**Kick-off memo: hinged wing-nut clamp for KF40 vacuum joints**

Laboratories and equipment builders who buy our vacuum fittings open their KF40 joints by hand, often in gloves. They now buy the clamps elsewhere. We want our own hinged wing-nut clamp.

**What it fits (ISO 2861)**
- Two stainless flanges, Ø55 mm, with backs tapered at 15° and tubes up to Ø44.5 mm.
- Over both rims, the joint is 9.9 mm thick once the flanges stop on the centering ring. It is 11 mm thick on a fresh 42 × 5 mm O-ring. Allow 600 N along the pipe to squeeze the O-ring.
- Lines are sometimes vented to 0.3 bar above atmosphere.

**What it must do**
- Go on from the side, with both pipes fixed. Nothing may come off in the user's hand.
- Close the joint with 0.5 N·m or less on the nut, without tools.
- Survive a full hand-tightening, taken as 1 N·m, without a lasting bend. This includes a 150 °C bake.
- Work from −20 to 150 °C.
- Last 5,000 closings.
- Live in clean-room air and be wiped with isopropanol. Nothing may rust or flake.
- When closed, fit within 115 mm by 75 mm across the pipe and 30 mm along it, with the nut in any position.
- Weigh no more than 220 g, since it often hangs on light gauge lines.

**Business**
- 20,000 a year.
- A mid-priced product: cost matters, but a clamp that bends or seizes would cost us more.
- We are a maker of small metal fittings. Every extra forming tool for a large part must earn its place. Assembly is manual, at one bench, with simple jigs and no fitting by skilled hands.

The designer's answer:

### From a hand on the nut to a squeezed O-ring

The clamp is two grooved halves whose tapered flanks wedge the flanges together. I choose an M5 × 0.8 thread. Its lead angle is atan(0.8 / (π × 4.48)) = 3.3°, well below the friction angle, so the nut stays where it is left.

The bolt lies 44 mm from the pipe axis and the hinge 39 mm on the other side. The worst case is 1 N·m:

- Bolt pull: 1 / (0.2 × 0.005) = 1,000 N.
- Hinge pull: 1,000 × 44 / 39 = 1,130 N.
- Each half on the flanges: 2,130 N, rounded to 2,100 N as the design load.

The joint itself needs far less. Squeezing the O-ring takes 600 N, and 0.3 bar over its Ø52 outside adds about 64 N.

### Where the groove should touch

The groove is 9.8 ± 0.15 mm wide at Ø55, with 15° flanks. Where along the arc it bears decides whether the halves survive.

If they bore at the crown, the crown would carry 1,000 N × 44 mm = 44 N·m. With a section modulus of about 80 mm³, that is over 500 MPa.

So each flank bears on two short pads, from 45° to 60° either side of the crown, and is relieved by 0.25 mm between them. The pads' sideways thrust then nearly cancels the bending at the crown, which is mainly pulled.

The highest stress moves to the section at the pad: 1,000 N × 20 mm / 105 mm³ = 190 MPa. The back is thickened towards it, from 3.5 mm at the crown to about 4.5 mm at the pad's outer end. An outside radius of 35 mm, set off centre, does this.

### Choices at the hinge, the latch and the body

| Choice | Taken | Alternative | Why it loses |
|---|---|---|---|
| Hinge | Loose link on two rivets | One pin through interleaved knuckles | Knuckles that pull in the middle plane differ between the halves, which then need two casting dies |
| Latch | Eye bolt that swings into an open fork | Loose bolt through both lugs | It must be drawn right out to open the clamp, and comes off in the hand |
| Halves | Cast duplex stainless steel | Die-cast aluminium | Yields near 150 MPa, below the 190 MPa at the pads |
| | | Cast 304 | Cheaper, and not magnetic as duplex is, but yields at 205 MPa, and a groove at its widest bends the half with 230 MPa |
| | | Halves milled from bar | A curved, tapered groove with pads and ramps is long machine work on 40,000 halves a year |

With the link, both ears are the same slit shape. Both lugs have the same fork, so one casting serves as either half, turned over. Only the pivot half's lug is cross-drilled for the bolt.

The link is 2.5 mm thick in a 2.65 mm slit, so the free half hardly droops. Its rivets are 14 mm apart, which leaves 4 mm between the ears. Its net section carries 1,130 / ((9 − 4.2) × 2.5) = 94 MPa.

### Getting over a fresh O-ring

The groove must first swallow 11 mm. Beyond the pads the flanks flare out, to about 11.2 mm at Ø55 where the lips end, and the mouth is rounded R0.8. The lips are also cut back at 30° to swing past the rims.

On a fresh ring I estimate the lug tips at 22 mm apart. To swing over the lug there, the washer's underside must stand 22 + 8.5 + 4.25 = 34.8 mm from the bolt's rivet. A 38 mm bolt would then hold the nut by its last two or three threads, with no stop to keep it from coming right off. So the tip is peened over to Ø5.6 with the nut on, and the bolt is 45 mm long from its rivet. With the nut backed against the tip, the washer has 45 − 0.6 − 7.5 − 1 = 35.9 mm. Once seated, the bolt's tip stands about 5 mm above the crown of the latch half.

On a seated joint the lug tips are about 5 mm apart, or about 3 mm with the groove at its widest. The flanges therefore meet the centering ring before the lugs meet each other.

### Pieces and how they are made

| Piece | Material | Process | What it asks of the shape |
|---|---|---|---|
| Two halves | Duplex stainless steel, cast as CD3MN | Investment cast in one die; slit sawn, holes drilled | Rounded edges; groove and fork draw square to the split; the slit is too narrow to cast |
| Hinge link | 304 strip | Blanked, holes drilled in a jig | The webs beside the holes are 2.4 mm in 2.5 mm strip, too narrow to punch |
| Three rivets | 304 quarter-hard wire | Cold headed; second head spun at assembly | One size for all; small heads |
| Swing bolt | 304 quarter-hard wire | Ball upset and trimmed flat, thread rolled, eye drilled; tip peened at assembly | A modest ball; tip chamfered to start the nut, before it is peened |
| Wing nut | 304, cast as CF8 | Investment cast; seat faced, hub drilled and tapped | Solid hub as cast; shallow recesses |
| Washer | Stainless | Bought, ISO 7089 M5 | Standard size |

The washer bridges the 5.8 mm fork and bears on 1.7 mm of flat on each side, and the nut turns on it instead of on the casting.

The rivets are Ø4. With the reactions taken at mid-cheek, which is on the safe side, the hinge rivet bends with 360 MPa and the bolt's with 330 MPa. That is too much for soft 304, so the wire is quarter-hard, with at least 515 MPa.

All pieces are bare stainless steel, and those we make are passivated. Stainless threads gall on each other, so the bolt gets a trace of anti-galling paste.

### At the bench

1. Gauge both grooves on a flange pair.
2. Slide the link into the pivot half's ear and put in a rivet.
3. Slide the latch half over the link and put in the second rivet.
4. Hold the washer and the nut on the latch half's lug, push the bolt up to them through both forks, and turn the nut on.
5. Stand the bolt's eye on an anvil, peen the tip over, and put in the third rivet.
6. Spin the rivets' second heads against a depth stop, so that the shanks do not swell and pinch the forks.

### Check against the brief

| Target | Verdict |
|---|---|
| KF40 flanges, tubes to Ø44.5 | Met: bore Ø48, groove root Ø59 |
| On from the side | Met: with each half turned 30°, the ring's ends stand about 75 mm apart |
| Nothing comes off | Met: nut and washer stay on the bolt as it swings out, and the peened tip stops the nut 1.1 mm after the washer clears the lug on a fresh O-ring. A nut jammed against the tip at 1 N·m shears it with 1,000 / (π × 4 × 0.6) = 130 MPa, which it stands |
| Closes at 0.5 N·m | Met by calculation: 1,065 N on each half is 1,065 / (2 × cos 52.5°) = 875 N radially at each pad pair. With 8.5° of friction on the 15° flanks, that gives 4 × 875 / (2 × tan 23.5°) = 4 kN along the pipe, against 664 N. The start of the squeeze, on the flared ends, and the sealing are to be tested |
| No lasting bend at 1 N·m | Not shown for the pasted thread: the hinge rivet stands 515 / 360 = 1.43 times the pull, so it bends if the paste brings the nut factor from 0.2 to below 0.14. That factor must be measured before release, and the rivets thickened if it is too low. The halves stand the pull at room temperature: a groove at its widest bears nearer the crown, at 45°, and bends the half with 1,000 × 23 / 100 = 230 MPa. With some 8 MPa of direct pull that makes 238 MPa, past the 205 MPa at which cast 304 yields, but well under the 400 MPa or so of duplex |
| The same through a 150 °C bake | Not shown, so not met yet: duplex yields at 300 MPa at 150 °C, so the halves stand 300 / 238 = 1.26 times the pull, which a nut factor of 0.16 already uses up. But duplex expands less than the usual flanges, so a bake tightens the clamp. By how much, and whether the rivets stand it too, is to be tested on halves with their grooves at the widest |
| −20 to 150 °C otherwise | Met: duplex and 304 both stand it |
| 5,000 closings | To be tested: wear of thread, pads and rivets |
| Clean room | Met for rust and flaking: bare stainless steel, no plating or paint. Isopropanol does not harm the steel. What the pasted thread sheds, and whether wiping takes its paste off, is to be tested |
| 115 × 75 × 30 mm | Met: 100 × 72 × 24 mm, with the wings turned to their worst. The 72 mm runs from the pivot half's crown to the bolt's tip: 26.8 mm to the rivet, and 45 mm of bolt |
| 220 g | About 198 g estimated, to be weighed |
| Mid-priced | Not costed |

Weak spots I accept:

- **Overtightening.** The hinge rivet yields first, at about 515 / 360 = 1.4 N·m. At 2 N·m, about 90 N on each wing, rivets and halves would bend for good. A slicker paste also raises the pull, so the torque test uses pasted threads.
- **Slow closing.** From a fresh O-ring to the metal stop takes about 20 turns, unless the user pinches the lugs together.
- **Short reach.** A thick O-ring needs that pinch before the nut will swing over the lug. A groove at its narrowest may need it too, as it sets the lug tips about 2.5 mm wider, against 1.1 mm to spare. The bolt's length must be worked out again for that groove before release.

design.py (build123d, millimetres) builds the pieces and their assembly, and ends with product, the parts list, where each made piece names the folder of its shop programs. Its other words: bodies: what moves as one, the first standing still; joins: how the copies of a body hold; joints: a tree, each at 0 in the pose drawn; after: joints that move first; holds_by: the pair that keeps a setting, or hand, or load; stops: copies that meet at the end of a range; order: each copy with the way it comes from, and how far; show: about six seconds of the product at work; stands: false if it is held, hung or bolted down; set: formed after fitting; yearly: how many are made in a year; spec: the ratings, loads, sizes and flows of such a product; tolerances: datums, sizes and fits that matter, by piece.

FILE: design.py
"""KF hinged wing-nut clamp in stainless steel: two grooved halves on a link, drawn shut by a swing bolt."""
from math import asin, atan2, cos, degrees, hypot, radians, sin, tan

from build123d import *


# Groove: ISO 2861, for two KF40 flanges on their centering ring
FLANGE_D = 55
GROOVE_W = 9.8  # between the pads, at the flanges' rim
GROOVE_TOL = 0.15  # either way
FLANK_ANGLE = 15
ROOT_D = FLANGE_D + 4
ROOT_R = 0.8
BORE_D = 48
# Each flank bears on two pads, close to lug and ear, so that the crown is pulled like a hoop; degrees from the crown
CROWN_TO = 43  # a ramp leads from here up to the pad
PAD_FROM = 45
PAD_TO = 60
CROWN_RELIEF = 0.25  # on each flank
FLARE = 1  # on each flank, from the pad to the split: the ends pass an unsqueezed joint

# Halves
RING_D = 66  # across both crowns
BACK_R = 35  # flatter than the groove, so that the back thickens toward lug and ear
WIDTH = 16
GAP = 4  # between the halves when they sit on flanges
LIP_CUT_X = 31  # from here inward the lips are cut back to swing past the rims
LIP_CUT_ANGLE = 30
EDGE_R = 0.8
CORNER_R = 1.5
BLEND_R = 3
LUG_END = 50.5
LUG_DEPTH = 8.5
FORK_W = 5.8
FORK_LENGTH = 13
FORK_EDGE_R = 0.4
EAR_R = 5
EAR_ANGLE = 13  # slope of the ear's back
SLIT_FLOOR = 6.5  # behind the hinge rivet, square to the ear's back
HINGE_X = 39
HINGE_Y = GAP / 2 + EAR_R
HINGE = (HINGE_X, -HINGE_Y)
PIVOT_X = 44
PIVOT = (-PIVOT_X, -(GAP + LUG_DEPTH) / 2)
SEAT_Y = GAP / 2 + LUG_DEPTH

# Rivets
RIVET_D = 4
RIVET_HOLE_D = 4.1
RUNNING_HOLE_D = 4.2  # in link and eye
HEAD_D = 4.8  # it fills a 90 degree countersink
HEAD_H = 0.5
HEAD_EDGE_R = 0.3

# Hinge link
LINK_T = 2.5
SLIT_W = LINK_T + 0.15  # close, so that the free half hardly droops
LINK_W = 9  # rounded up for the hinge's pull
LINK_PITCH = 2 * HINGE_Y
LINK_END = EAR_R  # beyond each hole's middle

# Swing bolt: ISO 261 M5, run with anti-galling paste
THREAD_D = 5
THREAD_PITCH = 0.8
THREAD_LENGTH = 35
BOLT_LENGTH = 45  # from the middle of the eye to the end of the peened tip
PEEN_D = 5.6  # it stops the nut, yet passes between the wings and through the latch fork
PEEN_H = 0.6
EYE_D = 8.5
EYE_T = 5.2
NECK_R = 1

# Wing nut
HUB_D = 9
HUB_TOP_D = 7.5
HUB_H = 7.5
THREAD_MOUTH_D = 5.4
NUT_H = 18
WING_SPAN = 24
WING_T = 3
WING_GAP = 8.5  # between the tips
WING_FOOT_SPAN = 7.5  # on the seat, inside the hub
WING_FOOT_GAP = 4.4
WING_ARC_R = 26
WING_CORNER_R = 1
WING_EDGE_R = 0.4
RECESS_RIM = 1.6
RECESS_FROM = 9  # above the seat
RECESS_DEPTH = 0.5
RECESS_CORNER_R = 0.8

# Washer: ISO 7089 M5
WASHER_D = 10
WASHER_HOLE_D = 5.3
WASHER_T = 1

LINK_ANGLE = 2
SHUT_ANGLE = degrees(asin((LINK_PITCH * cos(radians(LINK_ANGLE)) - 2 * EAR_R) / (HINGE_X + LUG_END - CORNER_R)))
NUT_ANGLE = -49


def groove_section(angle, relief=0):
    """Radial section of the groove so far from the crown, each flank set back by the relief."""
    def flank(r):
        return r, GROOVE_W / 2 + relief + (FLANGE_D / 2 - r) * tan(radians(FLANK_ANGLE))

    (r0, z0), (r1, z1) = flank(BORE_D / 2 - 1), flank(ROOT_D / 2)
    with BuildSketch(Plane.XZ.rotated((0, 0, angle - 90))) as section:
        Polygon((r0, -z0), (r1, -z1), (r1, z1), (r0, z0), align=None)
        fillet(section.vertices().group_by(Axis.X)[-1], ROOT_R)
    return section.sketch.face()


def groove():
    """The room between the lips: crown, ramp, pad and flared end, to either side."""
    with BuildPart() as room:
        revolve(groove_section(0, CROWN_RELIEF), Axis.Z, CROWN_TO)
        loft([groove_section(CROWN_TO, CROWN_RELIEF), groove_section(PAD_FROM)])
        revolve(groove_section(PAD_FROM), Axis.Z, PAD_TO - PAD_FROM)
        loft([groove_section(PAD_TO + (90 - PAD_TO) * k / 4, FLARE * k / 4) for k in range(5)])
        mirror(about=Plane.YZ)
    return room.part


def half_casting():
    """The casting of both halves, round the pipe's axis and on its -y side."""
    with BuildPart() as half:
        # Half ring with its lug and ear
        with BuildSketch() as outline:
            with Locations((0, BACK_R - RING_D / 2)):
                Circle(BACK_R)
            with Locations((-LUG_END, -SEAT_Y)):
                Rectangle(LUG_END, LUG_DEPTH, align=Align.MIN)
            with Locations(Location(HINGE, EAR_ANGLE)):
                Circle(EAR_R)
                Rectangle(HINGE_X - BORE_D / 2, 2 * EAR_R, align=(Align.MAX, Align.CENTER))
            with Locations(HINGE):
                Rectangle(HINGE_X, EAR_R, align=(Align.MAX, Align.MIN))
            split(bisect_by=Plane.XZ.offset(GAP / 2))
            Circle(BORE_D / 2, mode=Mode.SUBTRACT)
            with Locations((0, -GAP / 2)):
                apex = (0, -LIP_CUT_X * tan(radians(LIP_CUT_ANGLE)))
                Polygon((-LIP_CUT_X, 0), apex, (LIP_CUT_X, 0), align=None, mode=Mode.SUBTRACT)
            # Blend of ear and ring, then the corners of the lug and of the lips
            fillet(outline.vertices().sort_by(Axis.Y)[0], BLEND_R)
            lug = [v for v in outline.vertices() if v.X < 0 and min(abs(v.Y + SEAT_Y), v.X + LUG_END) < 0.01]
            fillet(lug, CORNER_R)
            lips = [v for v in outline.vertices() if abs(v.X) < RING_D / 2 and v.Y > -LUG_DEPTH]
            fillet(lips, CORNER_R)
        extrude(amount=WIDTH / 2, both=True)
        fillet(half.faces().filter_by(Axis.Z).edges(), EDGE_R)

        # Groove; its mouth is rounded to lead the flanges' rims in
        add(groove(), mode=Mode.SUBTRACT)
        fillet(half.edges(Select.NEW), EDGE_R)

        # Fork for the bolt
        with BuildSketch(Plane.XZ):
            with Locations((-LUG_END, 0)):
                SlotOverall(2 * FORK_LENGTH, FORK_W)
        extrude(amount=RING_D / 2, mode=Mode.SUBTRACT)
        fillet(half.edges(Select.NEW), FORK_EDGE_R)
    return half.part


def machined_half(rivet_places):
    with BuildPart() as half:
        add(half_casting())
        # Slit for the link
        with Locations(Location(HINGE, EAR_ANGLE)):
            Box(2 * SLIT_FLOOR, 4 * EAR_R, SLIT_W, mode=Mode.SUBTRACT)
        # Rivet holes, countersunk in both faces
        for x, y in rivet_places:
            with Locations(Pos(x, y, WIDTH / 2), Pos(x, y, -WIDTH / 2) * Rot(X=180)):
                CounterSinkHole(RIVET_HOLE_D / 2, HEAD_D / 2, WIDTH / 2, counter_sink_angle=90)
    return half.part


def make_pivot_half():
    return machined_half([HINGE, PIVOT])


def make_latch_half():
    return machined_half([HINGE])


def make_hinge_link():
    with BuildPart() as link:
        with BuildSketch():
            SlotOverall(LINK_PITCH + 2 * LINK_END, LINK_W, rotation=90)
            with GridLocations(0, LINK_PITCH, 1, 2):
                Circle(RUNNING_HOLE_D / 2, mode=Mode.SUBTRACT)
        extrude(amount=LINK_T / 2, both=True)
    return link.part


def make_rivet():
    """As set, with a low flat head at each end."""
    shank, head, face = RIVET_D / 2, HEAD_D / 2, WIDTH / 2
    with BuildPart() as rivet:
        with BuildSketch(Plane.XZ):
            Polygon((0, 0), (shank, 0), (shank, face - (head - shank)), (head, face), (head, face + HEAD_H), (0, face + HEAD_H), align=None)
        revolve(axis=Axis.Z)
        fillet(rivet.edges().sort_by(Axis.Z)[-1], HEAD_EDGE_R)
        mirror(about=Plane.XY)
    return rivet.part


def make_swing_bolt():
    """The eye at the origin, its hole along y, the shank along z; the tip as peened."""
    with BuildPart() as bolt:
        Sphere(EYE_D / 2)
        Cylinder(THREAD_D / 2, BOLT_LENGTH - PEEN_H, align=(Align.CENTER, Align.CENTER, Align.MIN))
        fillet(bolt.edges(Select.NEW), NECK_R)
        Box(2 * EYE_D, EYE_T, 3 * BOLT_LENGTH, mode=Mode.INTERSECT)
        with Locations(Plane.XZ):
            Hole(RUNNING_HOLE_D / 2)
        with Locations((0, 0, BOLT_LENGTH - PEEN_H)):
            Cylinder(PEEN_D / 2, PEEN_H, align=(Align.CENTER, Align.CENTER, Align.MIN))
        fillet(bolt.edges().sort_by(Axis.Z)[-1], HEAD_EDGE_R)
    return bolt.part


def nut_casting():
    """The seat on z = 0, the wings in the XZ plane."""
    foot, tip = (WING_FOOT_SPAN / 2, 0), (WING_SPAN / 2, NUT_H)
    with BuildSketch() as wing:
        with BuildLine():
            RadiusArc(foot, tip, -WING_ARC_R)
            Polyline(tip, (WING_GAP / 2, NUT_H), (WING_FOOT_GAP / 2, 0), foot)
        make_face()
        fillet(wing.vertices().group_by(Axis.Y)[-1], WING_CORNER_R)
    with BuildSketch() as recess:
        add(wing.sketch)
        offset(amount=-RECESS_RIM)
        split(bisect_by=Plane.ZX.offset(RECESS_FROM))
        fillet(recess.vertices(), RECESS_CORNER_R)
    with BuildPart() as nut:
        extrude(Plane.XZ * wing.sketch, WING_T / 2, both=True)
        fillet(nut.faces().filter_by(Axis.Y).edges(), WING_EDGE_R)
        for side in (1, -1):
            extrude(Plane.XZ.offset(side * WING_T / 2) * recess.sketch, RECESS_DEPTH, both=True, mode=Mode.SUBTRACT)
        mirror(about=Plane.YZ)
        Cone(HUB_D / 2, HUB_TOP_D / 2, HUB_H, rotation=(0, 0, 90), align=(Align.CENTER, Align.CENTER, Align.MIN))
    return nut.part


def make_wing_nut():
    with BuildPart() as nut:
        add(nut_casting())
        with Locations(Rot(X=180)):
            CounterSinkHole(THREAD_D / 2, THREAD_MOUTH_D / 2, HUB_H, counter_sink_angle=90)
    return nut.part


def make_washer():
    with BuildPart() as washer:
        with BuildSketch():
            Circle(WASHER_D / 2)
            Circle(WASHER_HOLE_D / 2, mode=Mode.SUBTRACT)
        extrude(amount=WASHER_T)
    return washer.part


# Places of the pieces
WING_DIP = radians(-NUT_ANGLE)
MIDDLE = Pos(Z=(WING_SPAN / 2 - WING_EDGE_R) * sin(WING_DIP) + (WING_T / 2 - WING_EDGE_R) * cos(WING_DIP) + WING_EDGE_R)
NEAR_PIN = MIDDLE * Pos(*HINGE)
LINK = NEAR_PIN * Rot(Z=LINK_ANGLE) * Pos(Y=HINGE_Y)
FAR_PIN = LINK * Pos(Y=HINGE_Y)
BOLT_PIN = MIDDLE * Pos(*PIVOT)
LATCH = FAR_PIN * Rot(Z=SHUT_ANGLE - LINK_ANGLE) * Pos(-HINGE_X, -HINGE_Y) * Rot(X=180)
BOLT = BOLT_PIN * Rot(Z=SHUT_ANGLE) * Rot(X=-90)
BOLT_WAY = BOLT.z_axis.direction
SEAT_REACH = ((LATCH * Pos(Y=-SEAT_Y)).position - BOLT.position).dot(BOLT_WAY)
WASHER = BOLT * Pos(Z=SEAT_REACH)
NUT = WASHER * Pos(Z=WASHER_T) * Rot(Z=NUT_ANGLE)

if __name__ == "__main__":
    rivet = make_rivet()
    assembly = Compound(children=[
        MIDDLE * make_pivot_half(),  # Pivot half-1
        LATCH * make_latch_half(),  # Latch half-1
        LINK * make_hinge_link(),  # Hinge link-1
        *[place * rivet for place in (NEAR_PIN, FAR_PIN, BOLT_PIN)],  # Rivet
        BOLT * make_swing_bolt(),  # Swing bolt-1
        WASHER * make_washer(),  # Washer-1
        NUT * make_wing_nut(),  # Wing nut-1
    ])

# Each half swings on the link until the link's edge meets one end of the slit's floor or the other
FLOOR_REACH = (EAR_R + SLIT_FLOOR * sin(radians(EAR_ANGLE))) / cos(radians(EAR_ANGLE))
SWING_OUT = 180 - EAR_ANGLE + degrees(atan2(SLIT_FLOOR, EAR_R) - asin(LINK_W / 2 / hypot(SLIT_FLOOR, EAR_R)))
SWING_IN = EAR_ANGLE + degrees(atan2(SLIT_FLOOR, FLOOR_REACH) - asin(LINK_W / 2 / hypot(SLIT_FLOOR, FLOOR_REACH)))
LINK_SWING = [end - LINK_ANGLE for end in (-SWING_OUT, SWING_IN)]
JAW_SWING = [end + LINK_ANGLE - SHUT_ANGLE for end in (-SWING_OUT, SWING_IN)]
AJAR = -30  # with one rivet opened so far, the lugs leave the other its whole swing
# From the end of the latch fork until the nut meets the pivot half; with the jaw open it falls further in
BOLT_SWING = [-16, 209]
NUT_TRAVEL = BOLT_LENGTH - PEEN_H - HUB_H - SEAT_REACH - WASHER_T  # until the hub meets the peened tip
LOOSE = 3 * 360  # the nut backed off so that the washer passes the lug's tip
UNLATCHED = {"nut": LOOSE, "swing": 90}
STEEL = "stainless steel 304"
DUPLEX = "stainless steel 2205"
UP = [0, 0, 1]

product = {
    "name": "KF40 hinged wing-nut vacuum clamp",
    "yearly": 20000,
    "pieces": {
        # The halves are CD3MN, the casting grade of duplex 2205; the nut is CF8, that of 304
        "Pivot half": {"folder": "pivot_half", "material": DUPLEX, "finish": "stainless steel"},
        "Latch half": {"folder": "latch_half", "material": DUPLEX, "finish": "stainless steel"},
        "Hinge link": {"folder": "hinge_link", "material": STEEL, "finish": "stainless steel"},
        # Rivets and bolt are of quarter-hard drawn wire, yield 515 MPa at least; the grade names no temper
        "Rivet": {"folder": "rivet", "material": STEEL, "finish": "stainless steel", "set": True},
        "Swing bolt": {"folder": "swing_bolt", "material": STEEL, "finish": "stainless steel", "set": True,
                       "threads": [{"male": True, "d": THREAD_D, "pitch": THREAD_PITCH,
                                    "from": [0, 0, BOLT_LENGTH - THREAD_LENGTH], "to": [0, 0, BOLT_LENGTH - PEEN_H]}]},
        "Wing nut": {"folder": "wing_nut", "material": STEEL, "finish": "stainless steel",
                     "threads": [{"male": False, "d": THREAD_D, "pitch": THREAD_PITCH, "from": [0, 0, 0], "to": [0, 0, HUB_H]}]},
        "Washer": {"bought": "ISO7089 M5", "material": STEEL, "finish": "stainless steel"},
    },
    "bodies": {
        "pivot half": ["Pivot half-1", "Rivet-1", "Rivet-3"],
        "link": ["Hinge link-1"],
        "latch half": ["Latch half-1", "Rivet-2"],
        "bolt": ["Swing bolt-1"],
        "nut": ["Wing nut-1", "Washer-1"],  # the washer is loose on the bolt and need not turn with the nut
    },
    "joins": [["Rivet-1", "Pivot half-1", "stake"], ["Rivet-2", "Latch half-1", "stake"], ["Rivet-3", "Pivot half-1", "stake"]],
    "joints": [
        {"name": "link", "type": "hinge", "on": "pivot half", "moves": "link", "at": NEAR_PIN.position, "axis": UP,
         "range": LINK_SWING, "after": {**UNLATCHED, "jaw": AJAR}, "holds_by": "hand"},
        {"name": "jaw", "type": "hinge", "on": "link", "moves": "latch half", "at": FAR_PIN.position, "axis": UP,
         "range": JAW_SWING, "after": {**UNLATCHED, "link": AJAR}, "holds_by": "hand"},
        {"name": "swing", "type": "hinge", "on": "pivot half", "moves": "bolt", "at": BOLT_PIN.position, "axis": UP,
         "range": BOLT_SWING, "after": {"nut": LOOSE}, "holds_by": ["Washer-1", "Latch half-1"]},
        {"name": "nut", "type": "screw", "on": "bolt", "moves": "nut", "at": NUT.position, "axis": BOLT_WAY,
         "pitch": THREAD_PITCH, "range": [0, 360 * NUT_TRAVEL / THREAD_PITCH]},
    ],
    "stops": [
        *[{"joint": "jaw", "at": end, "between": ["Latch half-1", "Hinge link-1"]} for end in JAW_SWING],
        *[{"joint": "link", "at": end, "between": ["Hinge link-1", "Pivot half-1"]} for end in LINK_SWING],
        {"joint": "swing", "at": BOLT_SWING[0], "between": ["Swing bolt-1", "Latch half-1"]},
        {"joint": "swing", "at": BOLT_SWING[1], "between": ["Wing nut-1", "Pivot half-1"]},
        {"joint": "nut", "at": 0, "between": ["Washer-1", "Latch half-1"]},
        {"joint": "nut", "at": 360 * NUT_TRAVEL / THREAD_PITCH, "between": ["Wing nut-1", "Swing bolt-1"]},
    ],
    "order": [
        {"put": ["Pivot half-1"]},
        {"put": ["Hinge link-1"], "from": [1, 0, 0], "travel": 15},
        {"put": ["Rivet-1"], "from": UP, "travel": 20},
        {"put": ["Latch half-1"], "from": [0, 1, 0], "travel": 20},
        {"put": ["Rivet-2"], "from": UP, "travel": 20},
        {"put": ["Washer-1"], "from": BOLT_WAY, "travel": 30},
        {"put": ["Wing nut-1"], "from": BOLT_WAY, "travel": 30},
        # Up through both forks; its tip is peened once the nut is on
        {"put": ["Swing bolt-1"], "from": -BOLT_WAY, "travel": 55},
        {"put": ["Rivet-3"], "from": UP, "travel": 20},
    ],
    "show": [
        {"move": {"nut": LOOSE}, "seconds": 1.2},
        {"move": {"swing": 120}, "seconds": 0.7},
        {"move": {"link": AJAR, "jaw": AJAR}, "seconds": 1.1},
        {"move": {"link": 0, "jaw": 0}, "seconds": 1.1},
        {"move": {"swing": 0}, "seconds": 0.7},
        {"move": {"nut": 0}, "seconds": 1.2},
    ],
    # The hinge holes and the link's pitch set the closed diameter; the conical pads are gauged to GROOVE_TOL
    "tolerances": {
        **{half: {"datums": [[0, -ROOT_D / 2, -WIDTH / 2], [-PIVOT_X, -GAP / 2, WIDTH / 3], [-LUG_END, PIVOT[1], WIDTH / 3]],
                  "features": [{"at": [*HINGE, WIDTH / 4], "d": RIVET_HOLE_D, "size": "H11", "position": 0.3}]}
           for half in ("Pivot half", "Latch half")},
        "Hinge link": {"datums": [[0, 0, -LINK_T / 2], [0, -HINGE_Y, 0]],
                       "features": [{"at": [0, HINGE_Y, 0], "size": "H12", "position": 0.15}]},
        "Wing nut": {"datums": [[0, HUB_TOP_D / 2, 0]]},
    },
    "stands": False,  # it is held in the hand, or hangs on its flanges
    "spec": {
        "mates": [["Pivot half-1", "KF40 clamp", MIDDLE.position, UP], ["Latch half-1", "KF40 clamp", LATCH.position, UP]],
        "grams": 198,
        # Hand tight, and the flanges' thrust that follows; it spreads over the pads of each half
        "loads": [{"joint": "nut", "newton_metres": 1},
                  {"on": "Latch half-1", "newtons": 2100, "way": BOLT_WAY, "at": (LATCH * Pos(Y=-ROOT_D / 2)).position}],
        # Ratings of the joint that it closes: the clamp lies outside the O-ring, and nothing flows through it
        "mbar": 1e-8, "bake_c": 150, "range_c": [-20, 150], "celsius": [-20, 150],
    },
}
